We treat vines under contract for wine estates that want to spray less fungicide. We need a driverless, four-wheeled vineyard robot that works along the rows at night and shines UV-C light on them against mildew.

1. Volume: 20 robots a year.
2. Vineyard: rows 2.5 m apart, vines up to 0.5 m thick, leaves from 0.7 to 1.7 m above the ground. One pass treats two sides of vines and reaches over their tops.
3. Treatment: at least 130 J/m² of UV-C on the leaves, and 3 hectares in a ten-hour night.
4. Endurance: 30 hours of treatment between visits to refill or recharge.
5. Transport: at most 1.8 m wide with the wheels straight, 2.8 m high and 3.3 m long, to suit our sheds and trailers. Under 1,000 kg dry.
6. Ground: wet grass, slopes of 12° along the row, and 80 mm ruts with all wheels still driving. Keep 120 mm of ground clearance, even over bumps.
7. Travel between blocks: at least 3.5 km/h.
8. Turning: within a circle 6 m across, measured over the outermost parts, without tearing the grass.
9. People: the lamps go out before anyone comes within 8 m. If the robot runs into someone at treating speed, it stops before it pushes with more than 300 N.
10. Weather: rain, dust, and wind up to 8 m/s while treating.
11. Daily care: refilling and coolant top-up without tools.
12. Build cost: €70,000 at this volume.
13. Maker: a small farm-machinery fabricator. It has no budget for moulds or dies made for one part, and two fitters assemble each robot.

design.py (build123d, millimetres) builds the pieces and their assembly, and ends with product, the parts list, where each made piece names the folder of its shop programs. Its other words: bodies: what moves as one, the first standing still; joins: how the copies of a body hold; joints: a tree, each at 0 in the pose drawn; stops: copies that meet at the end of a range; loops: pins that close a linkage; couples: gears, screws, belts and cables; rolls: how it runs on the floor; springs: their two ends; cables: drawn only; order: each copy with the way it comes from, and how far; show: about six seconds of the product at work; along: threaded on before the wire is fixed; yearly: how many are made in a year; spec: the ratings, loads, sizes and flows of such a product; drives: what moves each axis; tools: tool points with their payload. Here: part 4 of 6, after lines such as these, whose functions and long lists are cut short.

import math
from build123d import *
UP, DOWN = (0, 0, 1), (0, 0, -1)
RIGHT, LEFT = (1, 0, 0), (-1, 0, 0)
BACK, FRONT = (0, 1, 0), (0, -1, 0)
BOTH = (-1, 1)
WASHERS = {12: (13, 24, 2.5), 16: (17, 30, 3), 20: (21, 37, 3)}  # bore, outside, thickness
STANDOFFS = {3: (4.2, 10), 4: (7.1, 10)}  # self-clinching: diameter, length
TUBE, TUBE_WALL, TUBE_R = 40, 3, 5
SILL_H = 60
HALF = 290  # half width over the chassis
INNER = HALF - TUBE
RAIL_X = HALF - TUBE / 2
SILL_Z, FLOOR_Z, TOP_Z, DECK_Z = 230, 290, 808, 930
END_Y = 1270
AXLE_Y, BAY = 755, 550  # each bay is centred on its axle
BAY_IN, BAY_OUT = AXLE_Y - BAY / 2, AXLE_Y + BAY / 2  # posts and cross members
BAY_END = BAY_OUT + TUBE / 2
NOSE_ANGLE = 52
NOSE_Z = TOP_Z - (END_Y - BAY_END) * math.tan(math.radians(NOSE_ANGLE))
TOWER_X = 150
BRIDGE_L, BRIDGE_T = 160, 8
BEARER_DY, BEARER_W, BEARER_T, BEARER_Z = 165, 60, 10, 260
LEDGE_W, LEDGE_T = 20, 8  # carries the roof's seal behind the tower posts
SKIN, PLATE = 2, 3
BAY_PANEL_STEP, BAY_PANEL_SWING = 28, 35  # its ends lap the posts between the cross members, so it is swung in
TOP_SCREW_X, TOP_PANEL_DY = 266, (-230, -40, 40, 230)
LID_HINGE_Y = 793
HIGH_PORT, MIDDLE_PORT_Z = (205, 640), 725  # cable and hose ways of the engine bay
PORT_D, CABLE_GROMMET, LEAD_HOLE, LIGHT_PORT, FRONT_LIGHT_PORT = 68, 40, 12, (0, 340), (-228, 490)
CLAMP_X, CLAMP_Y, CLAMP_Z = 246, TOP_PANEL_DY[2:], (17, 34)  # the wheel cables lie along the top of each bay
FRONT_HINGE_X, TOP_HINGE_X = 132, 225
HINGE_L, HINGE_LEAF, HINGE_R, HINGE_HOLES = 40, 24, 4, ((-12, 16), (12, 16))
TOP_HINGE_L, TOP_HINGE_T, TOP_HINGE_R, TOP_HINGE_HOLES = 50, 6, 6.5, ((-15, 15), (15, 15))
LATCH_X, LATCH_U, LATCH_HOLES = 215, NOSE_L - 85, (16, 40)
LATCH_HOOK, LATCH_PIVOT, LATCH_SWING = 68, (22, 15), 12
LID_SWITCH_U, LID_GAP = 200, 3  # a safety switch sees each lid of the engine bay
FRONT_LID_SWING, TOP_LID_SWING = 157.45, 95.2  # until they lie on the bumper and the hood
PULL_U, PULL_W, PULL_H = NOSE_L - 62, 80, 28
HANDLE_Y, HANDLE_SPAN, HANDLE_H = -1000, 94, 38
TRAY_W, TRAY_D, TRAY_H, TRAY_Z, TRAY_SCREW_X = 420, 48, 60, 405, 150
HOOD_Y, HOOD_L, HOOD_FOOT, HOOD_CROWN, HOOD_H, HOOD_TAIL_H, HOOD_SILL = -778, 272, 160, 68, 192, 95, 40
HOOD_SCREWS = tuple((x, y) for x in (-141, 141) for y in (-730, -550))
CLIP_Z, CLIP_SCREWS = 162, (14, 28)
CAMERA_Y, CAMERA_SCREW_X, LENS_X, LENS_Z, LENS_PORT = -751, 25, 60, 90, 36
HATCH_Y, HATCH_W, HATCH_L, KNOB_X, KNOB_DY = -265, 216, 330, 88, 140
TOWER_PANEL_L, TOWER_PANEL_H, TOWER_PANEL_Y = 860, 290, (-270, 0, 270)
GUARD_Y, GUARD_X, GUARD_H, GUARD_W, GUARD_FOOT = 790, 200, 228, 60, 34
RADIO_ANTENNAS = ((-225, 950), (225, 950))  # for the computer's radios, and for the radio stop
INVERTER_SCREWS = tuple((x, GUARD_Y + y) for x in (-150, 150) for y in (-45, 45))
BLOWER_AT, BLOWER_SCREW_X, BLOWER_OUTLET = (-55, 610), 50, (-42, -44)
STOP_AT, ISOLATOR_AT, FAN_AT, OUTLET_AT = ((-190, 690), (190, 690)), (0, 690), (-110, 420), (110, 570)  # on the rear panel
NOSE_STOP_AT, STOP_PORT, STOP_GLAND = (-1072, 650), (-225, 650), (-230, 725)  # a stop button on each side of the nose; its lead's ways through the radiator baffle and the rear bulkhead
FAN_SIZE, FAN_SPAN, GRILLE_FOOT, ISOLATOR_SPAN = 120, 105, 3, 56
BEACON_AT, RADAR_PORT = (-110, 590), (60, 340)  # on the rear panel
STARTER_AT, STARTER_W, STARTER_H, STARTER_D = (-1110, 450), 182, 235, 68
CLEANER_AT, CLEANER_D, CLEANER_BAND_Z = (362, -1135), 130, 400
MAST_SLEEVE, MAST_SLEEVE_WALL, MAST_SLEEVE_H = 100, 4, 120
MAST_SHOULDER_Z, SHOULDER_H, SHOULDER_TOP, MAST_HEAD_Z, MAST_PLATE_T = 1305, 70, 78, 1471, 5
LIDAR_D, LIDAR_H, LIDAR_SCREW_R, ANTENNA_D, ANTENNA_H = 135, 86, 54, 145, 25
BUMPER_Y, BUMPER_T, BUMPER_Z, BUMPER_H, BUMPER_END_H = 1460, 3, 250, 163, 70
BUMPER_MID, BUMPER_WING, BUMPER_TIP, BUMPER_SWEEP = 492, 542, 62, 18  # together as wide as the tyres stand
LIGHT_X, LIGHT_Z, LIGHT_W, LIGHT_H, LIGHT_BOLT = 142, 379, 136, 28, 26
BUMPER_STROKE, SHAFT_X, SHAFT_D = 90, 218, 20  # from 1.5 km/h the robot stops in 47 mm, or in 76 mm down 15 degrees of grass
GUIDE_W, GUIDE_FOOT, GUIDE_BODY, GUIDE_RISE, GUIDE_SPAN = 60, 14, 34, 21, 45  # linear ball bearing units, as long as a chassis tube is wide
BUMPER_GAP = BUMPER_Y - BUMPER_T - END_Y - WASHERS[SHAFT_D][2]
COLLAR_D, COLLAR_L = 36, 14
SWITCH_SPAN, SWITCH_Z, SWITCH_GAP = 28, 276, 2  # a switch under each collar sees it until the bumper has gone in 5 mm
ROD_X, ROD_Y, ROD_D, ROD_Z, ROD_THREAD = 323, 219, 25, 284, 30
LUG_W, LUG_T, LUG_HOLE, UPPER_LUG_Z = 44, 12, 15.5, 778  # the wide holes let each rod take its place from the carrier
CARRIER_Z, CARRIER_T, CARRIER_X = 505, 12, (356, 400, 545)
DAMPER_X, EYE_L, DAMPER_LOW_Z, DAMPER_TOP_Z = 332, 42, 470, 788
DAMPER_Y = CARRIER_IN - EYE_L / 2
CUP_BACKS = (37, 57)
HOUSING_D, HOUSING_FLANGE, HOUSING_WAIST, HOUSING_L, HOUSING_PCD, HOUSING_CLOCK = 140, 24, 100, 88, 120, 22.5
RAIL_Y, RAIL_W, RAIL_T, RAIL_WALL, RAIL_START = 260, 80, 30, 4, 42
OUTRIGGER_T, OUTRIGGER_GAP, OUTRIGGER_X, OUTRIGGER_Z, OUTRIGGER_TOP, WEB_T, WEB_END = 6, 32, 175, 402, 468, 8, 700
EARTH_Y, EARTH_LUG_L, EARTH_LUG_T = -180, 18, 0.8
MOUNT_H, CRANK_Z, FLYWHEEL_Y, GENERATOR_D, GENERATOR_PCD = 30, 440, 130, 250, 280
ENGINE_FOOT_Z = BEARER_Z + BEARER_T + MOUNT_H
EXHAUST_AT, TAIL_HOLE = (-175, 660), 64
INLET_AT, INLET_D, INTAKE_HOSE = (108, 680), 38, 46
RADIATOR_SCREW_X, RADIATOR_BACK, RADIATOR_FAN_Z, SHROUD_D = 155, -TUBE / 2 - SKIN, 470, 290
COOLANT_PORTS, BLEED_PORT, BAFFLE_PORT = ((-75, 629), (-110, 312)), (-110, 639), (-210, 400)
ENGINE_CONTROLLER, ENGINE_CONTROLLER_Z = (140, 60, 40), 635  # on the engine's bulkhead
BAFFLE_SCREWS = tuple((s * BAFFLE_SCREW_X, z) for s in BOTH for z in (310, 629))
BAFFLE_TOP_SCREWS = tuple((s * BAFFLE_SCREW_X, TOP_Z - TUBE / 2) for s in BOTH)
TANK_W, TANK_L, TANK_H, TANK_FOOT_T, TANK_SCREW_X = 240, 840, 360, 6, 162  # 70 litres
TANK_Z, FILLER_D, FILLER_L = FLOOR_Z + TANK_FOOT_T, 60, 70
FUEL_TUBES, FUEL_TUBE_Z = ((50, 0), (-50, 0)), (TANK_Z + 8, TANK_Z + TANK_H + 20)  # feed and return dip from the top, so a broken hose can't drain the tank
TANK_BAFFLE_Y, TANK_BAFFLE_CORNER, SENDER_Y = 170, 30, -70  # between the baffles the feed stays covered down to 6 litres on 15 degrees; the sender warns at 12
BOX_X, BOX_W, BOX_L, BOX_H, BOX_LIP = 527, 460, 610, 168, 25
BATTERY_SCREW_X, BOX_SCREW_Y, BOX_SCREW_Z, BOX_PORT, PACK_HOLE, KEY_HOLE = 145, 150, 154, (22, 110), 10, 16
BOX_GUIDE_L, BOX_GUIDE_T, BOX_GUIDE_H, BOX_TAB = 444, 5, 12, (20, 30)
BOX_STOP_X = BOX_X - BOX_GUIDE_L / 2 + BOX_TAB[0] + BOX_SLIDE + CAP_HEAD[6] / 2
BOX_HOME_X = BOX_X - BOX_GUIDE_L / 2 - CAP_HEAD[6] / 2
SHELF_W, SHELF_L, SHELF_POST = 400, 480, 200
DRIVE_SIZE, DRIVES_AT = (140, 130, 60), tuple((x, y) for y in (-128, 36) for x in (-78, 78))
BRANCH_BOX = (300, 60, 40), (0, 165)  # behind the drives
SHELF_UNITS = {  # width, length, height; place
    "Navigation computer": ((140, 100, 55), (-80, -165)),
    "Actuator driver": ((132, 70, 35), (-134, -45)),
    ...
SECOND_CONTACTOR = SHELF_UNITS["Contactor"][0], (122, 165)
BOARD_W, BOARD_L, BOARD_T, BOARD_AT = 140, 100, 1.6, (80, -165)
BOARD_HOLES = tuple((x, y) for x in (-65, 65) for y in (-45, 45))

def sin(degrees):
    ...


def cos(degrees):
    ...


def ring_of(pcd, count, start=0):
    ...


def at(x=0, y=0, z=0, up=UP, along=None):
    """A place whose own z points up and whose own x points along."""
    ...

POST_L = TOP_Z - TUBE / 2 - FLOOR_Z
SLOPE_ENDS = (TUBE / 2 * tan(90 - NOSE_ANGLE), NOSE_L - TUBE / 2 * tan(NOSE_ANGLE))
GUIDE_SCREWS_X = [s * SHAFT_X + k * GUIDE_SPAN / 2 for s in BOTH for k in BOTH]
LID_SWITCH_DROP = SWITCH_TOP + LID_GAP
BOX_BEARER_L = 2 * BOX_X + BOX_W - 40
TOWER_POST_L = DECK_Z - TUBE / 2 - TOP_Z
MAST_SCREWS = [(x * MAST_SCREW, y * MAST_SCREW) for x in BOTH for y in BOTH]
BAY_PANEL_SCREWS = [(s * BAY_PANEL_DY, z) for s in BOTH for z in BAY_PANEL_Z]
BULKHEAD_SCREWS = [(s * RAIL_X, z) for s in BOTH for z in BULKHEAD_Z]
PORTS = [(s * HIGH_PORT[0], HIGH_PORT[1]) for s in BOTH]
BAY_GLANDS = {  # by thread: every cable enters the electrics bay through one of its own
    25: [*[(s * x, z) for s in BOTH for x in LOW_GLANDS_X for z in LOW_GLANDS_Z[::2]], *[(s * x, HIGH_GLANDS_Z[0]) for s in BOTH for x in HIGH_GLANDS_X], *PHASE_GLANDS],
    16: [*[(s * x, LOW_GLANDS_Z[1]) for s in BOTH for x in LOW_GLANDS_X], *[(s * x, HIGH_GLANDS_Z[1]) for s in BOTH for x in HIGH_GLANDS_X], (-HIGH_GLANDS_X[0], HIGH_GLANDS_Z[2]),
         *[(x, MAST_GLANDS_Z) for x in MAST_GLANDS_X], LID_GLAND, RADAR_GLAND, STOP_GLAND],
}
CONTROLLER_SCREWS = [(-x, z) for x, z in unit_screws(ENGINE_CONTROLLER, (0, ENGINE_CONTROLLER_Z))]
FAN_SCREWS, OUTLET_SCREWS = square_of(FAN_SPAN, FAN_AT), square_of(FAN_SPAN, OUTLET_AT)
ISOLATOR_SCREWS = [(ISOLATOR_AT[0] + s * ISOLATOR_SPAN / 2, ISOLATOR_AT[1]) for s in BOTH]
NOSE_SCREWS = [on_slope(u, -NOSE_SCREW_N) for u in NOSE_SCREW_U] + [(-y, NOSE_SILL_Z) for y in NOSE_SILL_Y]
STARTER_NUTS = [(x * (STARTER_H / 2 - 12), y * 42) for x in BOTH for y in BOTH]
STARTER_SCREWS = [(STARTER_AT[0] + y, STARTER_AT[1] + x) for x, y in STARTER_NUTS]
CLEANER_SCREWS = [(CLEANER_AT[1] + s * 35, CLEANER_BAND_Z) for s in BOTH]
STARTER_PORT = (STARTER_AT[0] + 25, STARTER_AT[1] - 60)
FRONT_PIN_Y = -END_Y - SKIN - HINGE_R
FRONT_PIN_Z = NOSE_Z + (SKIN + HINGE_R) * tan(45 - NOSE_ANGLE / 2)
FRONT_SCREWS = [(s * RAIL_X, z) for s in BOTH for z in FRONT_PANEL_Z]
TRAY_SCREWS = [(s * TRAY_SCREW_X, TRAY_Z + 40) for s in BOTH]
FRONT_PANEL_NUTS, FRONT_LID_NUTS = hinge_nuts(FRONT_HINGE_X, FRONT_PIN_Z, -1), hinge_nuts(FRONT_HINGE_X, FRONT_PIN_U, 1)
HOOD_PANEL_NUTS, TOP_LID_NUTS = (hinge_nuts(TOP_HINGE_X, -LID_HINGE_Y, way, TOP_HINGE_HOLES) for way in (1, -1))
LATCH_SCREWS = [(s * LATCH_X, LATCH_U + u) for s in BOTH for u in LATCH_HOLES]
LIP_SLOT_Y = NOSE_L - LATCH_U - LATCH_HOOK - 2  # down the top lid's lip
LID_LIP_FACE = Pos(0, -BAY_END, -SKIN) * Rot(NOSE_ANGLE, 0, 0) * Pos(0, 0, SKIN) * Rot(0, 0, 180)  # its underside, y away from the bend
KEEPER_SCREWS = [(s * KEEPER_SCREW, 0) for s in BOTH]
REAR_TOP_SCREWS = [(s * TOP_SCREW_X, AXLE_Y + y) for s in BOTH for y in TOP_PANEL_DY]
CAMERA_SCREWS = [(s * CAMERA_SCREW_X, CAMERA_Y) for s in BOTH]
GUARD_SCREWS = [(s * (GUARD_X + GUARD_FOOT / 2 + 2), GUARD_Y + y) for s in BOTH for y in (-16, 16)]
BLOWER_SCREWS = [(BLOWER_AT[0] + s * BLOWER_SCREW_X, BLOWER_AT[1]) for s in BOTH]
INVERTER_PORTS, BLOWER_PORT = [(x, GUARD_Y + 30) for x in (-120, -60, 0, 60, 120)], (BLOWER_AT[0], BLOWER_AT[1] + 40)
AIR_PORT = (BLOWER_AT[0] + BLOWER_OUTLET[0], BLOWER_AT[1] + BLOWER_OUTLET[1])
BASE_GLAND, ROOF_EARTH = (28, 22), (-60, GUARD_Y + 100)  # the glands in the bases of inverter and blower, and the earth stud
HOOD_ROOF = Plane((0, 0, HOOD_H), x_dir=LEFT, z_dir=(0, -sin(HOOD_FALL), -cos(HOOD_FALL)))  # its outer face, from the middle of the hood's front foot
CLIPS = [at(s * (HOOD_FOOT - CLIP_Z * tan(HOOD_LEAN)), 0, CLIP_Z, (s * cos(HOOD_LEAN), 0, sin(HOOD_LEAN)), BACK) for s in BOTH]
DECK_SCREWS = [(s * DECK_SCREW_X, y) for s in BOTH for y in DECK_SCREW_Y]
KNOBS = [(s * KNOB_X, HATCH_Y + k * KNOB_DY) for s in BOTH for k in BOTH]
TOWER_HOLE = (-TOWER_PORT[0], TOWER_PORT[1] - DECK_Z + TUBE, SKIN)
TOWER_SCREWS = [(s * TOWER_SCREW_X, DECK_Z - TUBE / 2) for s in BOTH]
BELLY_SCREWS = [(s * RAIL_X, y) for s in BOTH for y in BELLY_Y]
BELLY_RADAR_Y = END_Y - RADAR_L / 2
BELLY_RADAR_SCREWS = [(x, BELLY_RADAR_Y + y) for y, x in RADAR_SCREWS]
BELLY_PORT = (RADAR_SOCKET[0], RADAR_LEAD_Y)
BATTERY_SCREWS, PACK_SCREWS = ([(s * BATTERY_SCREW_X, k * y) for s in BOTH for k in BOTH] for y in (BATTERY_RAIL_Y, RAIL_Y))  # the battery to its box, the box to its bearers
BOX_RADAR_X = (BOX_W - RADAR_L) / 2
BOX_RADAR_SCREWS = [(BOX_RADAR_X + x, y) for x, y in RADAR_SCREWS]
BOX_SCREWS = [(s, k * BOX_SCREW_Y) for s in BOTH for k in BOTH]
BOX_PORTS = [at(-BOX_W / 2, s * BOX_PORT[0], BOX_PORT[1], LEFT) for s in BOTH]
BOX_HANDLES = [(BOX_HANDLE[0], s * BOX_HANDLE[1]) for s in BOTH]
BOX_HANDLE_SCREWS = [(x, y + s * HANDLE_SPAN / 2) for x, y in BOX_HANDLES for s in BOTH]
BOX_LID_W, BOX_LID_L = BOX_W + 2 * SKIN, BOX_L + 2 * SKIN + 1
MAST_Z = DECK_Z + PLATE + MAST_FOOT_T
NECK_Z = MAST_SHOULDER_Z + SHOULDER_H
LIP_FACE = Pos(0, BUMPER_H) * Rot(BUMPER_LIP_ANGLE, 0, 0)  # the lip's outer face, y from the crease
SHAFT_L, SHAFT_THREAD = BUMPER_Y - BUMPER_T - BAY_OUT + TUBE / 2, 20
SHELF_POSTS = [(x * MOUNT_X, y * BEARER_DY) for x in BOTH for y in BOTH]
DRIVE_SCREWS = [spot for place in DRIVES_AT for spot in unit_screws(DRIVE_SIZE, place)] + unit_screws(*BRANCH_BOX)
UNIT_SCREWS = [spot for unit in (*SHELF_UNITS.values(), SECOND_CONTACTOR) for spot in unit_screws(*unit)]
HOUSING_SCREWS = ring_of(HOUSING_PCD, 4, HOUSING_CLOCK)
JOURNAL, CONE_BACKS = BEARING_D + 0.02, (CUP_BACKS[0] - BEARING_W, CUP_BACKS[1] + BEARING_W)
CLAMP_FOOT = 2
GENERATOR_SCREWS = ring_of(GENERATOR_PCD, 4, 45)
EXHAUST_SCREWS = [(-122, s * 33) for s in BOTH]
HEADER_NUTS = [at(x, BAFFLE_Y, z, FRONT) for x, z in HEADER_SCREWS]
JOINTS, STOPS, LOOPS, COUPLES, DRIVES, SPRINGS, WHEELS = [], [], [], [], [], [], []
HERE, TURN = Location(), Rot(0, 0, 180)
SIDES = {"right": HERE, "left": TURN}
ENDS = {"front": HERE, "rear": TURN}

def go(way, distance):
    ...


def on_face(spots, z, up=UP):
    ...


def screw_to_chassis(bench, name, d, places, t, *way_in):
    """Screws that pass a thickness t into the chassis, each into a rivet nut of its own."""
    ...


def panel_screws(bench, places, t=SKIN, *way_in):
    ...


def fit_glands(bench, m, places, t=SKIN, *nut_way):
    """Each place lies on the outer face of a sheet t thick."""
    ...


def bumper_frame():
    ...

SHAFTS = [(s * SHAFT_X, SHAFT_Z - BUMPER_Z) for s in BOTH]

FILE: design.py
SLOPE = at(0, -END_Y, NOSE_Z, (0, -sin(NOSE_ANGLE), cos(NOSE_ANGLE)), RIGHT)
LID_SWITCHES = [SLOPE * at(-INNER, LID_SWITCH_U, -LID_SWITCH_DROP, RIGHT, BACK), at(0, TUBE / 2 - BAY_OUT, TOP_Z - LID_SWITCH_DROP, BACK, LEFT)]


def weld_chassis(bench):
    drop, low, high = go(UP, 700), SILL_Z + SILL_H / 2, TOP_Z - TUBE / 2

    def across(y, z):
        return at(0, y, z, RIGHT, BACK) if y < 0 else at(0, y, z, LEFT, FRONT)

    def lengthwise(x, y, z):
        return at(x, y, z, FRONT, UP) if x > 0 else at(x, y, z, BACK, UP)

    sills = dict(zip((1, -1), bench.step([bench.stand("Sill", turn * at(RAIL_X, 0, low, FRONT)) for turn in SIDES.values()])))
    ends = {end: bench.view(turn).put("End member", at(0, TUBE / 2 - END_Y, low, LEFT, FRONT), go(FRONT, 100), weld=sills.values()) for end, turn in ENDS.items()}
    stations = (-BAY_OUT, -BAY_IN, BAY_IN, BAY_OUT)
    for y in stations:
        bench.put("Floor member", across(y, low), drop, weld=sills.values())
    middle = {s: bench.put("Middle member", across(s * RAIL_Y, FLOOR_Z - TUBE / 2), drop, weld=sills.values()) for s in BOTH}
    for s in BOTH:
        bearer = bench.put("Box bearer", across(s * RAIL_Y, SILL_Z - TUBE / 2), go(DOWN, 100), weld=sills.values())
        bench.push("Bearer plug", [at(k * BOX_BEARER_L / 2, s * RAIL_Y, SILL_Z - TUBE / 2, (k, 0, 0)) for k in BOTH], press=bearer)  # ribbed plugs, drawn plain
        for k in BOTH:
            bench.put("Bearer", Pos(0, s * AXLE_Y + k * BEARER_DY, BEARER_Z), drop, weld=sills.values())
    corners = {}
    for x in BOTH:
        for y in BOTH:
            posts = {k: bench.put("Post", at(x * RAIL_X, y * AXLE_Y + k * BAY / 2, FLOOR_Z + POST_L / 2, UP, (0, k, 0)), drop, weld=sills[x]) for k in BOTH}
            rail = bench.put("Top rail", lengthwise(x * RAIL_X, y * AXLE_Y, high), drop, weld=posts.values())
            corners.update({(x, y * AXLE_Y + k * BAY / 2): [post, rail] for k, post in posts.items()})
            side = bench.view(Pos(0, y * AXLE_Y) * (HERE if x > 0 else TURN))
            for k in BOTH:
                side.put("Rod lug", Pos(ROD_X, k * ROD_Y, ROD_Z - LUG_T), go(RIGHT, 100), weld=sills[x])
                side.put("Rod lug", Pos(ROD_X, k * ROD_Y, UPPER_LUG_Z), go(RIGHT, 100), weld=rail)
                side.put("Damper boss", at(HALF, k * DAMPER_Y, DAMPER_TOP_Z, RIGHT), go(RIGHT, 100), weld=rail)
    # Over the electrics bay the top members' spare holes face up under the roof and down into the bay
    tops = {y: bench.put("Top member", across(y, high) if y < 0 else at(0, y, high, LEFT, UP), drop, weld=corners[-1, y] + corners[1, y]) for y in stations}
    bench.put("Roof ledge", Pos(0, BAY_IN + TUBE / 2, TOP_Z - LEDGE_T), drop, weld=[tops[BAY_IN], *[corners[x, BAY_IN][1] for x in BOTH]])
    beams = []
    for x in BOTH:
        post = bench.put("Nose post", Pos(x * RAIL_X, TUBE / 2 - END_Y, (FLOOR_Z + NOSE_Z) / 2), drop, weld=[sills[x], ends["front"]])
        bench.put("Nose slope", SLOPE * at(x * RAIL_X, sum(SLOPE_ENDS) / 2, -TUBE / 2, BACK, UP), go(FRONT, 300), weld=[post, corners[x, -BAY_OUT][0]])
        legs = [bench.put("Tower post", at(x * TOWER_X, k * BAY_IN, TOP_Z + TOWER_POST_L / 2, UP, (0, k, 0)), drop, weld=tops[k * BAY_IN]) for k in BOTH]
        beams.append(bench.put("Tower beam", lengthwise(x * TOWER_X, 0, DECK_Z - TUBE / 2), drop, weld=legs))
    for k in BOTH:
        bench.put("Tower member", across(k * BAY_IN, DECK_Z - TUBE / 2), drop, weld=beams)
    bench.put("Mast bridge", Pos(0, 0, DECK_Z - BRIDGE_T), drop, weld=beams)
    for x, turn in zip((1, -1), SIDES.values()):
        side = bench.view(turn)
        for s in BOTH:
            plates = {k: side.put("Outrigger plate", at(0, s * (RAIL_Y + k * (OUTRIGGER_GAP + OUTRIGGER_T) / 2) + OUTRIGGER_T / 2, 0, FRONT), drop, weld=[sills[x], middle[s * x]]) for k in BOTH}
            side.put("Outrigger web", Pos((HALF + WEB_END) / 2, s * RAIL_Y, OUTRIGGER_Z), drop, weld=plates.values())


def fit_stud(bench, name, x, z, side, grip):
    bench.push(name, [at(x, side * (RAIL_Y + grip / 2), z, (0, side, 0))])
    for part, rise in (("Washer M12", 0), ("Lock nut M12", WASHERS[12][2])):
        bench.push(part, [at(x, side * (RAIL_Y - grip / 2 - rise), z, (0, -side, 0))])


def fit_bumper_guides(bench):
    """Returns an outer guide and an inner one."""
    guides = []
    for y in (TUBE / 2 - END_Y, -BAY_OUT):
        guides.append(bench.push("Bumper guide", on_face([(s * SHAFT_X, y) for s in BOTH], FLOOR_Z), 60, go(BACK if y < -BAY_OUT else FRONT, 100), go(UP, 700))[0])
        screw_to_chassis(bench, "Cap screw M6x30", 6, on_face([(x, y) for x in GUIDE_SCREWS_X], FLOOR_Z + GUIDE_FOOT), GUIDE_FOOT)
    switches = [at(s * SHAFT_X, TUBE / 2 - BAY_OUT, SWITCH_Z, BACK, LEFT) for s in BOTH]
    bench.push("Bumper switch", switches, 20, go(UP, 700))
    panel_screws(bench, [switch * Pos(s * SWITCH_SPAN / 2, 0, 3) for switch in switches for s in BOTH], 3, 30, go(UP, 700))
    return guides


def fit_bumper(bench, end, inner_guide):
    body, seat = f"{end} bumper", BUMPER_T + BUMPER_GAP
    bench = bench.view(ENDS[end] * bumper_frame())
    bumper = bench.aside(body=body)
    middle = bumper.put("Bumper middle")
    for s, name in ((1, "Left bumper wing"), (-1, "Right bumper wing")):
        start = Pos(s * BUMPER_MID / 2, 0) * Rot(0, -s * BUMPER_SWEEP, 0)
        wing = bumper.put(name, start * Pos(s * BUMPER_WING / 2, 0), go((s, 0, 0), 100), weld=middle)
        bumper.put("Bumper tip", start * Pos(s * BUMPER_WING, 0) * Rot(0, -s * BUMPER_SWEEP, 0) * Pos(s * BUMPER_TIP / 2, 0), go((s, 0, 0), 100), weld=wing)
    sockets = bumper.push("Bumper socket", on_face(SHAFTS, BUMPER_T), 300, weld=middle)
    bumper.push("Light bar", [Pos(s * LIGHT_X, 0) for s in BOTH], 300)
    bumper.push("Button screw M6x12", [LIP_FACE * at(s * LIGHT_X, LIGHT_BOLT, 0, DOWN) for s in BOTH])
    bumper.step([bumper.stand("Bumper shaft", place) for place in on_face(SHAFTS, BUMPER_T + SHAFT_L, DOWN)], go(UP, 300))
    bumper.push("Button screw M10x20", on_face(SHAFTS, 0, DOWN))
    springs = bumper.push("Bumper spring", on_face(SHAFTS, BUMPER_T), 450)
    washers = bumper.view(body="chassis").push(f"Washer M{SHAFT_D}", on_face(SHAFTS, seat), 300)
    bench.fit(bumper, body, go(DOWN, 400))
    collars = bench.view(body=body).push("Bumper collar", on_face(SHAFTS, BUMPER_T + SHAFT_L), 30)
    bench.view(body=body).push("Cap screw M10x30", on_face(SHAFTS, BUMPER_T + SHAFT_L + COLLAR_L), 33, go(FRONT, 150))  # from below
    bench.joint(body, "slide", "chassis", body, (0, 0, 0), UP, range=[0, BUMPER_STROKE])
    STOPS.extend([{"joint": body, "at": 0, "between": [collars[1], inner_guide]}, {"joint": body, "at": BUMPER_STROKE, "between": [sockets[0], washers[0]]}])
    SPRINGS.extend({"copy": spring, "from": [body, bench.point(x, y, BUMPER_T)], "to": ["chassis", bench.point(x, y, seat)]} for spring, (x, y) in zip(springs, SHAFTS))
    return middle


def fit_tank(bench):
    tank = bench.aside()
    walls = at(-TANK_W / 2, 0, TANK_Z + TANK_H / 2, RIGHT)
    shell = tank.put("Tank shell", walls)
    tank.step([tank.stand("Tank baffle", at(0, s * TANK_BAFFLE_Y, TANK_Z + TANK_H / 2, (0, s, 0)), weld=shell) for s in BOTH], go(RIGHT, 300))
    tank.put("Tank side", walls * Pos(0, 0, TANK_W - SKIN), go(RIGHT, 100), weld=shell)
    for s in BOTH:
        tank.put("Tank foot", Pos(0, s * RAIL_Y, FLOOR_Z), go(DOWN, 100), weld=shell)
    tank.push("Filler neck", on_face([(0, HATCH_Y), (0, SENDER_Y)], TANK_Z + TANK_H), 100, weld=shell)
    tank.push("Fuel tube", on_face(FUEL_TUBES, FUEL_TUBE_Z[0]), 400, weld=shell)
    tank.put("Fuel cap", Pos(0, HATCH_Y, TANK_Z + TANK_H + FILLER_L), go(UP, 100))
    tank.put("Level sender", Pos(0, SENDER_Y, TANK_Z + TANK_H + FILLER_L), go(UP, 450))
    bench.fit(tank, "tank", go(UP, 4), go(BACK, 2000))
    screw_to_chassis(bench, "Cap screw M6x20", 6, on_face([(x * TANK_SCREW_X, y * RAIL_Y) for x in BOTH for y in BOTH], TANK_Z), TANK_FOOT_T)


def screw_on(bench, name, place, screws, t=SKIN, *moves):
    """A panel that comes on against its z, and its M5 screws."""
    panel_bench = bench.view(place)
    sheet = panel_bench.put(name, HERE, *(moves or [go(UP, 200)]))
    panel_screws(panel_bench, on_face(screws, t), t)
    return sheet


def fit_bay_panel(bench):
    wall, post = bench.view(at(INNER, 0, 0, LEFT, FRONT)), bench.point(INNER, BAY / 2, 0)
    wall.put("Bay panel", HERE, Vector(50, 0, 10), go(BACK, 700))
    wall.steps[-1]["turn"] = {"at": post, "axis": list(UP), "angle": -BAY_PANEL_SWING}
    panel_screws(wall, on_face(BAY_PANEL_SCREWS, SKIN))


def fit_belly_plate(bench, name, drains=()):
    under = bench.view(at(0, 0, SILL_Z, DOWN))
    plate = under.aside()
    sheet = plate.put(name)
    plate.push("Bay drain", on_face(drains, PLATE), snap=sheet)
    plate.push("Belly grommet", on_face([BELLY_PORT], PLATE), snap=sheet)
    plate.put("Radar", at(0, BELLY_RADAR_Y, PLATE, DOWN, BACK), go(UP, 100))
    plate.push("Button screw M5x10", on_face(BELLY_RADAR_SCREWS, 0, DOWN))
    under.fit(plate, name.lower(), go(UP, 200))
    panel_screws(under, on_face(BELLY_SCREWS, PLATE), PLATE)


def fit_power_unit(bench):
    nose = bench.view(Pos(0, -BAY_OUT, FLOOR_Z))
    cooler = nose.aside()
    cooler.put("Radiator")
    wall = cooler.view(at(0, RADIATOR_BACK + SKIN, -FLOOR_Z, FRONT))
    baffle = wall.put("Radiator baffle", HERE, go(DOWN, 100))
    wall.push("Intake grommet", on_face([INLET_AT], 0, DOWN), snap=baffle)
    wall.push("Cable grommet", on_face([BAFFLE_PORT], 0, DOWN), snap=baffle)
    wall.push("Tower grommet", on_face([STOP_PORT], 0, DOWN), snap=baffle)
    wall.push("Button screw M6x12", on_face(BAFFLE_SCREWS, 0, DOWN))
    nose.fit(cooler, "radiator", go(UP, 1), go(FRONT, 100), go(UP, 800))
    screw_to_chassis(nose, "Cap screw M6x20", 6, on_face([(s * RADIATOR_SCREW_X, 0) for s in BOTH], 4), 4, 60, go(BACK, 200), go(UP, 600))
    panel_screws(bench.view(at(0, -BAY_END, 0, FRONT)), on_face(BAFFLE_TOP_SCREWS, SKIN))
    bay = bench.view(Pos(0, -AXLE_Y))
    bay.push("Engine mount", on_face(SHELF_POSTS, BEARER_Z + BEARER_T), 700)
    unit = bay.aside()
    unit.put("Engine")
    flywheel = unit.view(at(0, FLYWHEEL_Y, CRANK_Z, BACK))
    flywheel.put("Generator", HERE, go(UP, 200))
    flywheel.push("Cap screw M8x20", on_face(GENERATOR_SCREWS, 10))
    unit.put("Silencer", HERE, go(LEFT, 200))
    unit.push("Cap screw M8x20", on_face(EXHAUST_SCREWS, EXHAUST_AT[1] + 10))
    bay.fit(unit, "power unit", go(UP, 900))
    bay.push("Lock nut M8", on_face(SHELF_POSTS, ENGINE_FOOT_Z + 8), 30)
    bench.put("Header tank", HERE, go(BACK, 60), go(UP, 300))
    bench.push("Button screw M6x12", [nut * Pos(0, 0, SKIN) for nut in HEADER_NUTS], 40)
    for switch in LID_SWITCHES:
        bench.push("Lid switch", [switch], 20, go(UP, 300))
        panel_screws(bench, [switch * Pos(s * SWITCH_SPAN / 2, 0, 3) for s in BOTH], 3, 30, go(UP, 300))


DRIVE_Z = BEARER_Z + BEARER_T + PLATE
UNIT_Z = DRIVE_Z + SHELF_POST + PLATE
BOARD_Z = UNIT_Z - PLATE + STANDOFFS[3][1]


def fit_electrics(bench):
    bay = bench.view(Pos(0, AXLE_Y))
    lower = bay.aside()
    plate = lower.put("Drive plate", Pos(0, 0, DRIVE_Z - PLATE))
    lower.push("Clinch nut M5", on_face(DRIVE_SCREWS, DRIVE_Z - PLATE, DOWN), press=plate)
    lower.push("Motor drive", on_face(DRIVES_AT, DRIVE_Z), 150)
    lower.put("Branch box", Pos(*BRANCH_BOX[1], DRIVE_Z), go(UP, 150))
    lower.push("Button screw M5x10", on_face(DRIVE_SCREWS, DRIVE_Z + 3))
    past_ledge = go(UP, 10), go(BACK, 10), go(UP, 700)
    bay.fit(lower, "drives", *past_ledge)
    bay.push("Shelf post", on_face(SHELF_POSTS, DRIVE_Z), 700)
    upper = bay.aside()
    shelf = upper.put("Shelf", Pos(0, 0, UNIT_Z - PLATE))
    upper.push("Clinch nut M5", on_face(UNIT_SCREWS, UNIT_Z - PLATE, DOWN), press=shelf)
    spots = [(BOARD_AT[0] + x, BOARD_AT[1] + y) for x, y in BOARD_HOLES]
    upper.step([upper.stand("Standoff M3", place, press=shelf) for place in on_face(spots, UNIT_Z - PLATE)], go(DOWN, 40))
    upper.put("Control board", Pos(*BOARD_AT, BOARD_Z), go(UP, 100))
    upper.push("Cap screw M3x6", on_face(spots, BOARD_Z + BOARD_T))
    for name, (_, place) in (*SHELF_UNITS.items(), ("Contactor", SECOND_CONTACTOR)):
        upper.put(name, Pos(*place, UNIT_Z), go(UP, 150))
    upper.push("Button screw M5x10", on_face(UNIT_SCREWS, UNIT_Z + 3), 100)
    bay.fit(upper, "controls", *past_ledge)
    bay.push("Cap screw M8x16", on_face(SHELF_POSTS, UNIT_Z))


REAR_FACE = at(0, BAY_END, 0, BACK, LEFT)


def fit_rear_panel(bench):
    wall = bench.aside(REAR_FACE)
    sheet = wall.put("Rear panel")
    wall.push("Clinch nut M4", on_face(OUTLET_SCREWS, 0, DOWN), press=sheet)
    fit_glands(wall, 16, on_face([LIGHT_PORT, RADAR_PORT], SKIN))
    wall.push("Beacon", on_face([BEACON_AT], SKIN), 100)
    wall.push("Gland nut M25", on_face([BEACON_AT], 0, DOWN), 30)
    wall.push("Stop button", on_face(STOP_AT, SKIN))
    wall.step([wall.stand("Stop contacts", place) for place in on_face(STOP_AT, SKIN)], go(DOWN, 70))
    wall.put("Isolator", Pos(*ISOLATOR_AT), go(DOWN, 100))
    wall.put("Fan", Pos(*FAN_AT, -25), go(DOWN, 100))
    wall.push("Grille", on_face([FAN_AT, OUTLET_AT], SKIN))
    wall.push("Button screw M4x10", on_face(FAN_SCREWS + OUTLET_SCREWS, SKIN + GRILLE_FOOT) + on_face(ISOLATOR_SCREWS, SKIN))
    bench.fit(wall, "rear panel", go(BACK, 80), go(UP, 600))
    panel_screws(bench.view(REAR_FACE), on_face(BULKHEAD_SCREWS, SKIN))


def fit_bulkheads(bench):
    front, rear = (bench.view(turn * at(0, TUBE / 2 - BAY_IN, 0, BACK, LEFT)) for turn in ENDS.values())
    wall = front.aside()
    sheet = wall.put("Bulkhead")
    wall.push("Clinch nut M5", on_face(CONTROLLER_SCREWS, SKIN), press=sheet)
    front.fit(wall, "bulkhead", go(UP, 5), go(RIGHT, 700))
    panel_screws(front, on_face(BULKHEAD_SCREWS, SKIN))
    front.put("Engine controller", at(0, ENGINE_CONTROLLER_Z, 0, DOWN, LEFT), go(DOWN, 60), go(BACK, 400))
    front.push("Button screw M5x10", on_face(CONTROLLER_SCREWS, -3, DOWN), 60, go(BACK, 400))
    front.push("Port grommet", on_face(PORTS, 0, DOWN), snap=sheet)
    front.push("Cable grommet", on_face([(0, MIDDLE_PORT_Z)], 0, DOWN), snap=sheet)
    wall = rear.aside()
    wall.put("Rear bulkhead")
    for m, spots in BAY_GLANDS.items():
        fit_glands(wall, m, on_face(spots, SKIN))
    rear.fit(wall, "rear bulkhead", go(UP, 7.5), go(BACK, 30), go(RIGHT, 700))
    panel_screws(rear, on_face(BULKHEAD_SCREWS, SKIN))


def fit_hinges(bench, lid, fixed, moving, way, names, screw, spots, head):
    """Returns the two leaves of the last hinge."""
    for one, other in zip(fixed, moving):
        pair = bench.step([bench.stand(names[0], one), bench.stand(names[1], other, lid)], go(way, 100))
    for k, body, leaves in ((-1, "chassis", fixed), (1, lid, moving)):
        bench.view(body=body).push(screw, [leaf * Pos(x, k * y, head) for leaf in leaves for x, y in spots])
    return pair


def fit_cable_clamps(bench, k):
    """They stand under the screws of the top of the front bay, or of the rear one."""
    clamps = [at(s * TOP_SCREW_X, k * (AXLE_Y - y), TOP_Z + SKIN, UP, (s, 0, 0)) for s in BOTH for y in CLAMP_Y]
    bench.push("Cable clamp", clamps)
    panel_screws(bench, [clamp * Pos(0, 0, CLAMP_FOOT) for clamp in clamps], SKIN + CLAMP_FOOT)


def fit_nose(bench):
    left, right = at(-HALF - SKIN, 0, 0, RIGHT), at(HALF, 0, 0, RIGHT)
    side = bench.aside()
    box = at(-HALF - SKIN - STARTER_D, *STARTER_AT, RIGHT, UP)
    case = side.put("Starter box", box)
    for s in BOTH:
        side.view(box).push("Clinch nut M4", on_face([(x, y) for x, y in STARTER_NUTS if s * x > 0], STARTER_D - SKIN, DOWN), 10, go((-s, 0, 0), 30), go(UP, 100), press=case)
    hanger = side.view(Pos(-HALF - SKIN - STARTER_D / 2, STARTER_AT[0], STARTER_AT[1] + STARTER_H / 2))
    hanger.put("Starter battery", Pos(0, 0, -SKIN), go(DOWN, 25), go(RIGHT, 100))
    hanger.push("Button screw M5x10", on_face([(0, s * 55) for s in BOTH], 0))
    sheet = side.put("Left nose panel", left, go(RIGHT, 100))
    side.view(left).push("Cable grommet", on_face([STARTER_PORT], SKIN), snap=sheet)
    side.view(left).push("Button screw M4x8", on_face(STARTER_SCREWS, SKIN))
    side.view(left).push("Stop button", on_face([NOSE_STOP_AT], 0, DOWN))
    side.view(left).put("Stop contacts", at(*NOSE_STOP_AT, 0, DOWN), go(UP, 70))
    bench.fit(side, "left of the nose", go(LEFT, 200))
    panel_screws(bench.view(left), on_face(NOSE_SCREWS, 0, DOWN))
    side = bench.aside()
    side.put("Right nose panel", right)
    side.step([side.stand(name, Pos(*CLEANER_AT)) for name in ("Air cleaner", "Cleaner band", "Rain cap")], go(RIGHT, 200))
    side.view(right).push("Button screw M6x12", on_face(CLEANER_SCREWS, 0, DOWN))
    side.view(right).push("Stop button", on_face([NOSE_STOP_AT], SKIN))
    side.view(right).put("Stop contacts", at(*NOSE_STOP_AT, SKIN), go(DOWN, 70))
    bench.fit(side, "right of the nose", go(RIGHT, 200))
    panel_screws(bench.view(right), on_face(NOSE_SCREWS, SKIN))

    face = at(0, -END_Y, 0, FRONT)
    front = bench.aside()
    sheet = front.put("Front panel", face)
    front.view(face).push("Clinch nut M4", on_face(FRONT_PANEL_NUTS, 0, DOWN), press=sheet)
    fit_glands(front.view(face), 16, on_face([FRONT_LIGHT_PORT], SKIN))
    tray = front.put("Front tray", Pos(0, -END_Y - SKIN - TRAY_D / 2, TRAY_Z), go(FRONT, 100))
    front.view(face).push("Clinch nut M4", on_face(TRAY_SCREWS, 2 * SKIN), 20, go(BACK, 300), press=tray)
    front.view(face).push("Button screw M4x8", on_face(TRAY_SCREWS, 0, DOWN))
    bench.fit(front, "front panel", go(FRONT, 200))
    panel_screws(bench.view(face), on_face(FRONT_SCREWS, SKIN))


def fit_earth(bench, sheet, t, *way_in):
    """A stud through a sheet t thick, its lug and its nut."""
    bench.put("Earth stud", HERE, go(DOWN, 70), press=sheet)
    for name, z in (("Earth lug", t), ("Lock nut M4", t + EARTH_LUG_T)):
        bench.put(name, Pos(0, 0, z), *way_in, go(UP, 120))


def fit_lids(bench, bumper):
    top = Pos(0, 0, TOP_Z)
    screw_on(bench, "Tower front", at(0, -BAY_IN - TUBE / 2, 0, FRONT), TOWER_SCREWS)
    cover = bench.aside(top)
    sheet = cover.put("Hood panel")
    cover.push("Clinch nut M5", on_face(HOOD_PANEL_NUTS, 0, DOWN), press=sheet)
    cover.put("Camera", Pos(0, CAMERA_Y, SKIN), go(UP, 200))
    cover.push("Button screw M5x10", on_face(CAMERA_SCREWS, 0, DOWN))
    hood = cover.aside(Pos(0, HOOD_Y, SKIN))
    shell = hood.put("Hood", HOOD_ROOF.location)
    hood.push("Clinch nut M4", on_face([(x, y - HOOD_Y) for x, y in HOOD_SCREWS], SKIN), 6, go(FRONT, 400), press=shell)
    front = hood.put("Hood front", at(up=FRONT), go(FRONT, 100), weld=shell)
    window = hood.put("Hood window", at(0, -SKIN, 0, FRONT), go(FRONT, 100), glue=front)
    hood.push("Window clip", CLIPS, 40)
    hood.push("Button screw M4x8", [clip * at(x, 0, -SKIN, DOWN) for clip in CLIPS for x in CLIP_SCREWS], 20, go(DOWN, 200))
    cover.fit(hood, "hood", go(UP, 300))
    cover.push("Button screw M4x8", on_face(HOOD_SCREWS, 0, DOWN))
    bench.fit(cover, "hood panel", go(UP, 5), go(FRONT, 10), go(UP, 300))
    fit_cable_clamps(bench, -1)

    lid = bench.aside(top, "top lid")
    upper = lid.put("Top lid")
    lid.push("Clinch nut M5", on_face(TOP_LID_NUTS, 0, DOWN), press=upper)
    lid.put("Handle", Pos(0, HANDLE_Y, SKIN), go(UP, 100))
    lid.push("Button screw M6x12", on_face([(s * HANDLE_SPAN / 2, HANDLE_Y) for s in BOTH], 0, DOWN))
    keepers = [LID_LIP_FACE * Pos(s * LATCH_X, LIP_SLOT_Y) for s in BOTH]
    lid.push("Latch keeper", [keeper * at(up=DOWN, along=LEFT) for keeper in keepers], 40)
    lid.push("Button screw M4x6", [keeper * Pos(x, y, SKIN) for keeper in keepers for x, y in KEEPER_SCREWS])
    bench.fit(lid, "top lid", go(UP, 300))
    pins = [at(s * TOP_HINGE_X, -LID_HINGE_Y, TOP_Z + SKIN + TOP_HINGE_R, UP, LEFT) for s in BOTH]
    friction = fit_hinges(bench, "top lid", pins, pins, UP, ("Fixed torque leaf", "Moving torque leaf"), "Sunk screw M5x12", TOP_HINGE_HOLES, TOP_HINGE_T - TOP_HINGE_R)

    lid = bench.aside(SLOPE, "front lid")
    sheet = lid.put("Front lid")
    lid.push("Clinch nut M4", on_face(FRONT_LID_NUTS, 0, DOWN), press=sheet)
    lid.put("Flush pull", Pos(0, PULL_U, SKIN), go(UP, 60), press=sheet)  # its barbs are drawn plain
    latches = {}
    for name, s in (("left latch", -1), ("right latch", 1)):
        latch = lid.view(Pos(s * LATCH_X, LATCH_U, SKIN))
        latches[name] = latch, latch.step([latch.stand("Latch base"), latch.stand("Latch lever", HERE, name)], go(UP, 70))
    lid.push("Button screw M4x10", on_face(LATCH_SCREWS, 0, DOWN))
    bench.view(SLOPE).fit(lid, "front lid", go(BACK, 2), go(UP, 300))
    pins = [Pos(s * FRONT_HINGE_X, FRONT_PIN_Y, FRONT_PIN_Z) for s in BOTH]
    fit_hinges(bench, "front lid", [pin * Rot(90, 0, 0) for pin in pins], [pin * Rot(NOSE_ANGLE, 0, 0) for pin in pins], FRONT, ("Fixed leaf", "Moving leaf"), "Button screw M4x8", HINGE_HOLES, SKIN - HINGE_R)
    unlatched = dict.fromkeys(latches, LATCH_SWING)
    bench.joint("front lid", "hinge", "chassis", "front lid", (0, FRONT_PIN_Y, FRONT_PIN_Z), RIGHT, range=[0, FRONT_LID_SWING], after=unlatched, holds_by="hand")
    bench.joint("top lid", "hinge", "chassis", "top lid", (0, -LID_HINGE_Y, TOP_Z + SKIN + TOP_HINGE_R), LEFT, range=[0, TOP_LID_SWING], after={**unlatched, "front lid": FRONT_LID_SWING}, holds_by=friction)
    STOPS.extend([{"joint": "front lid", "at": FRONT_LID_SWING, "between": [sheet, bumper]}, {"joint": "top lid", "at": TOP_LID_SWING, "between": [upper, window]}])
    for name, (latch, parts) in latches.items():
        latch.joint(name, "hinge", "front lid", name, (0, *LATCH_PIVOT), RIGHT, range=[0, LATCH_SWING], holds_by="hand")  # its own spring returns it
        STOPS.extend({"joint": name, "at": angle, "between": parts} for angle in (0, LATCH_SWING))

    cover = bench.aside(top)
    sheet = cover.put("Rear top")
    cover.push("Clinch nut M4", on_face(GUARD_SCREWS, 0, DOWN), press=sheet)
    cover.push("Hose grommet", on_face([AIR_PORT], SKIN), snap=sheet)
    cover.push("Roof grommet", on_face([*INVERTER_PORTS, BLOWER_PORT], SKIN), snap=sheet)
    cover.push("Radio antenna", on_face(RADIO_ANTENNAS, SKIN), 100)
    cover.push("Gland nut M16", on_face(RADIO_ANTENNAS, 0, DOWN), 30)
    fit_earth(cover.view(at(*ROOF_EARTH, SKIN, DOWN, LEFT)), sheet, SKIN)
    cover.put("Inverter", Pos(0, GUARD_Y, SKIN), go(UP, 300))
    cover.step([cover.stand("Blower", Pos(*BLOWER_AT, SKIN)), cover.stand("Blower filter", Pos(*BLOWER_AT, SKIN) * Pos(50, -42, 180))], go(UP, 300))
    cover.push("Button screw M6x12", on_face([*INVERTER_SCREWS, *BLOWER_SCREWS], 0, DOWN))
    cover.put("Inverter guard", at(0, GUARD_Y, SKIN + GUARD_H, DOWN), go(UP, 300))
    cover.push("Button screw M4x8", on_face(GUARD_SCREWS, SKIN + PLATE))
    bench.fit(cover, "rear top", go(UP, 30), go(BACK, 40), go(UP, 400))
    fit_cable_clamps(bench, 1)
    panel_screws(bench.view(top), on_face([(x, y) for x, y in REAR_TOP_SCREWS if y > AXLE_Y], SKIN))


LIDAR_Z = MAST_HEAD_Z + MAST_PLATE_T

def fit_tower(bench):
    for turn in SIDES.values():
        side = bench.view(turn)
        wall = at(TOWER_X + TUBE / 2, 0, DECK_Z - TUBE, LEFT, FRONT)
        sheet = side.put("Tower panel", wall, go(side.way(FRONT), 10), go(RIGHT, 300))
        side.view(wall).push("Tower grommet", on_face([TOWER_HOLE[:2]], 0, DOWN), snap=sheet)
        panel_screws(side, on_face([(TOWER_X, y) for y in TOWER_PANEL_Y], DECK_Z - TUBE - SKIN, DOWN), SKIN, 30, go(LEFT, 90), go(BACK, 120), go(UP, 300))
    deck = bench.aside(Pos(0, 0, DECK_Z))
    sheet = deck.put("Deck")
    deck.push("Clinch nut M5", on_face(KNOBS, 0, DOWN), press=sheet)
    deck.push("Deck grommet", [Pos(0, 0, PLATE)], snap=sheet)
    bench.fit(deck, "deck", go(UP, 200))
    panel_screws(bench, on_face(DECK_SCREWS, DECK_Z + PLATE), PLATE)
    bench.put("Hatch", Pos(0, 0, DECK_Z + PLATE), go(UP, 200))
    bench.push("Star knob", on_face(KNOBS, DECK_Z + PLATE + SKIN))
    mast, drop = bench.aside(), go(UP, 100)
    foot = mast.put("Mast foot", Pos(0, 0, DECK_Z + PLATE))
    below = mast.put("Mast tube", Pos(0, 0, (MAST_Z + MAST_SHOULDER_Z) / 2), drop, weld=foot)
    mast.put("Mast sleeve", Pos(0, 0, MAST_Z + MAST_SLEEVE_H / 2), go(UP, 500), weld=foot)
    shoulder = mast.put("Mast shoulder", at(z=NECK_Z, up=DOWN), drop, weld=below)
    neck = mast.put("Mast neck", at(z=(NECK_Z + MAST_HEAD_Z) / 2), drop, weld=shoulder)
    mast.put("Mast head", at(z=MAST_HEAD_Z), drop, weld=neck)
    mast.push("Deck grommet", [at(z=NECK_Z)], 150, snap=shoulder)
    mast.put("Lidar", Pos(0, 0, LIDAR_Z), drop)
    for x, y in ring_of(2 * LIDAR_SCREW_R, 4):
        mast.push("Cap screw M6x16", [at(x, y, MAST_HEAD_Z, DOWN)], 30, go((x, y, 0), 3))
    mast.put("Antenna", Pos(0, 0, LIDAR_Z + LIDAR_H), drop)
    bench.fit(mast, "mast", go(UP, 200))
    bench.push("Cap screw M8x20", on_face(MAST_SCREWS, MAST_Z))


def fit_battery(bench, side):
    bench = bench.view(SIDES[side] * Pos(BOX_X, 0, SILL_Z))
    pack = bench.aside()
    box = pack.put("Battery box")
    pack.push("Clinch nut M4", [at(s * (BOX_W / 2 - SKIN), y, BOX_SCREW_Z, (-s, 0, 0)) for s, y in BOX_SCREWS], press=box)
    pack.push("Clinch nut M8", on_face(PACK_SCREWS, SKIN), 200, press=box)
    for s in BOTH:
        pack.put("Box guide", at(0, s * (RAIL_Y - TUBE / 2 - 1 - BOX_GUIDE_T / 2) + BOX_GUIDE_T / 2, 0, FRONT), go(DOWN, 60), weld=box)
    sockets = pack.push("Battery socket", BOX_PORTS)
    pack.push("Gland nut M25", [port * at(z=-SKIN, up=DOWN) for port in BOX_PORTS], 40)
    pack.push("Handle", [at(x, y, 0, DOWN, BACK) for x, y in BOX_HANDLES])
    pack.push("Button screw M6x12", on_face(BOX_HANDLE_SCREWS, SKIN), 200)
    pack.put("Radar", Pos(BOX_RADAR_X, 0), go(DOWN, 100))
    pack.push("Button screw M5x10", on_face(BOX_RADAR_SCREWS, SKIN), 200)
    pack.put("Battery", Pos(0, 0, SKIN), go(UP, 250))
    pack.push("Cap screw M8x16", on_face(BATTERY_SCREWS, 0, DOWN))
    pack.put("Battery lid", at(0, 0, BOX_H + SKIN, DOWN), go(UP, 100))
    pack.push("Button screw M4x8", [at(s * BOX_LID_W / 2, y, BOX_SCREW_Z, (s, 0, 0)) for s, y in BOX_SCREWS])

    def stop_screws(x):
        for s in BOTH:
            screw_to_chassis(bench, "Cap screw M6x16", 6, [at(x - BOX_X, s * (RAIL_Y - TUBE / 2), -TUBE / 2, (0, -s, 0))], 0)

    stop_screws(BOX_HOME_X)
    bench.fit(pack, f"{side} battery", go(RIGHT, 700))
    bench.push("Cap screw M8x12", on_face(PACK_SCREWS, -TUBE_WALL, DOWN), 100)
    stop_screws(BOX_STOP_X)
    bench.step([bench.stand("Battery plug", port, press=socket) for port, socket in zip(BOX_PORTS, sockets)], go(LEFT, 25))  # their latches are drawn plain


def fit_cartridge(bench, name, turning):
    """A spindle on two taper roller bearings, screwed to the plate whose face is the bench's z = 0."""
    unit = bench.aside()
    outward, inward = go(UP, 130), go(DOWN, 100)
    housing = unit.put("Bearing housing")
    place = at(z=CUP_BACKS[1])
    _, outer = unit.step([unit.stand("Bearing cup", place, press=housing), unit.stand("Bearing cone", place, turning)], outward)
    unit.put("Shaft seal", at(z=HOUSING_L, up=DOWN), outward, press=housing)
    spindle = unit.put("Spindle", HERE, outward, body=turning, press=outer)
    place = at(z=CUP_BACKS[0], up=DOWN)
    unit.step([unit.stand("Bearing cup", place, press=housing), unit.stand("Bearing cone", place, turning, press=spindle)], inward)
    unit.put("Ring nut", at(z=CONE_BACKS[0], up=DOWN), inward, body=turning)
    bench.fit(unit, name, go(UP, 250))
    bench.push("Sunk screw M10x30", on_face(HOUSING_SCREWS, -CARRIER_T, DOWN))
    return spindle


MOTOR_Z = CARRIER_Z + CARRIER_T
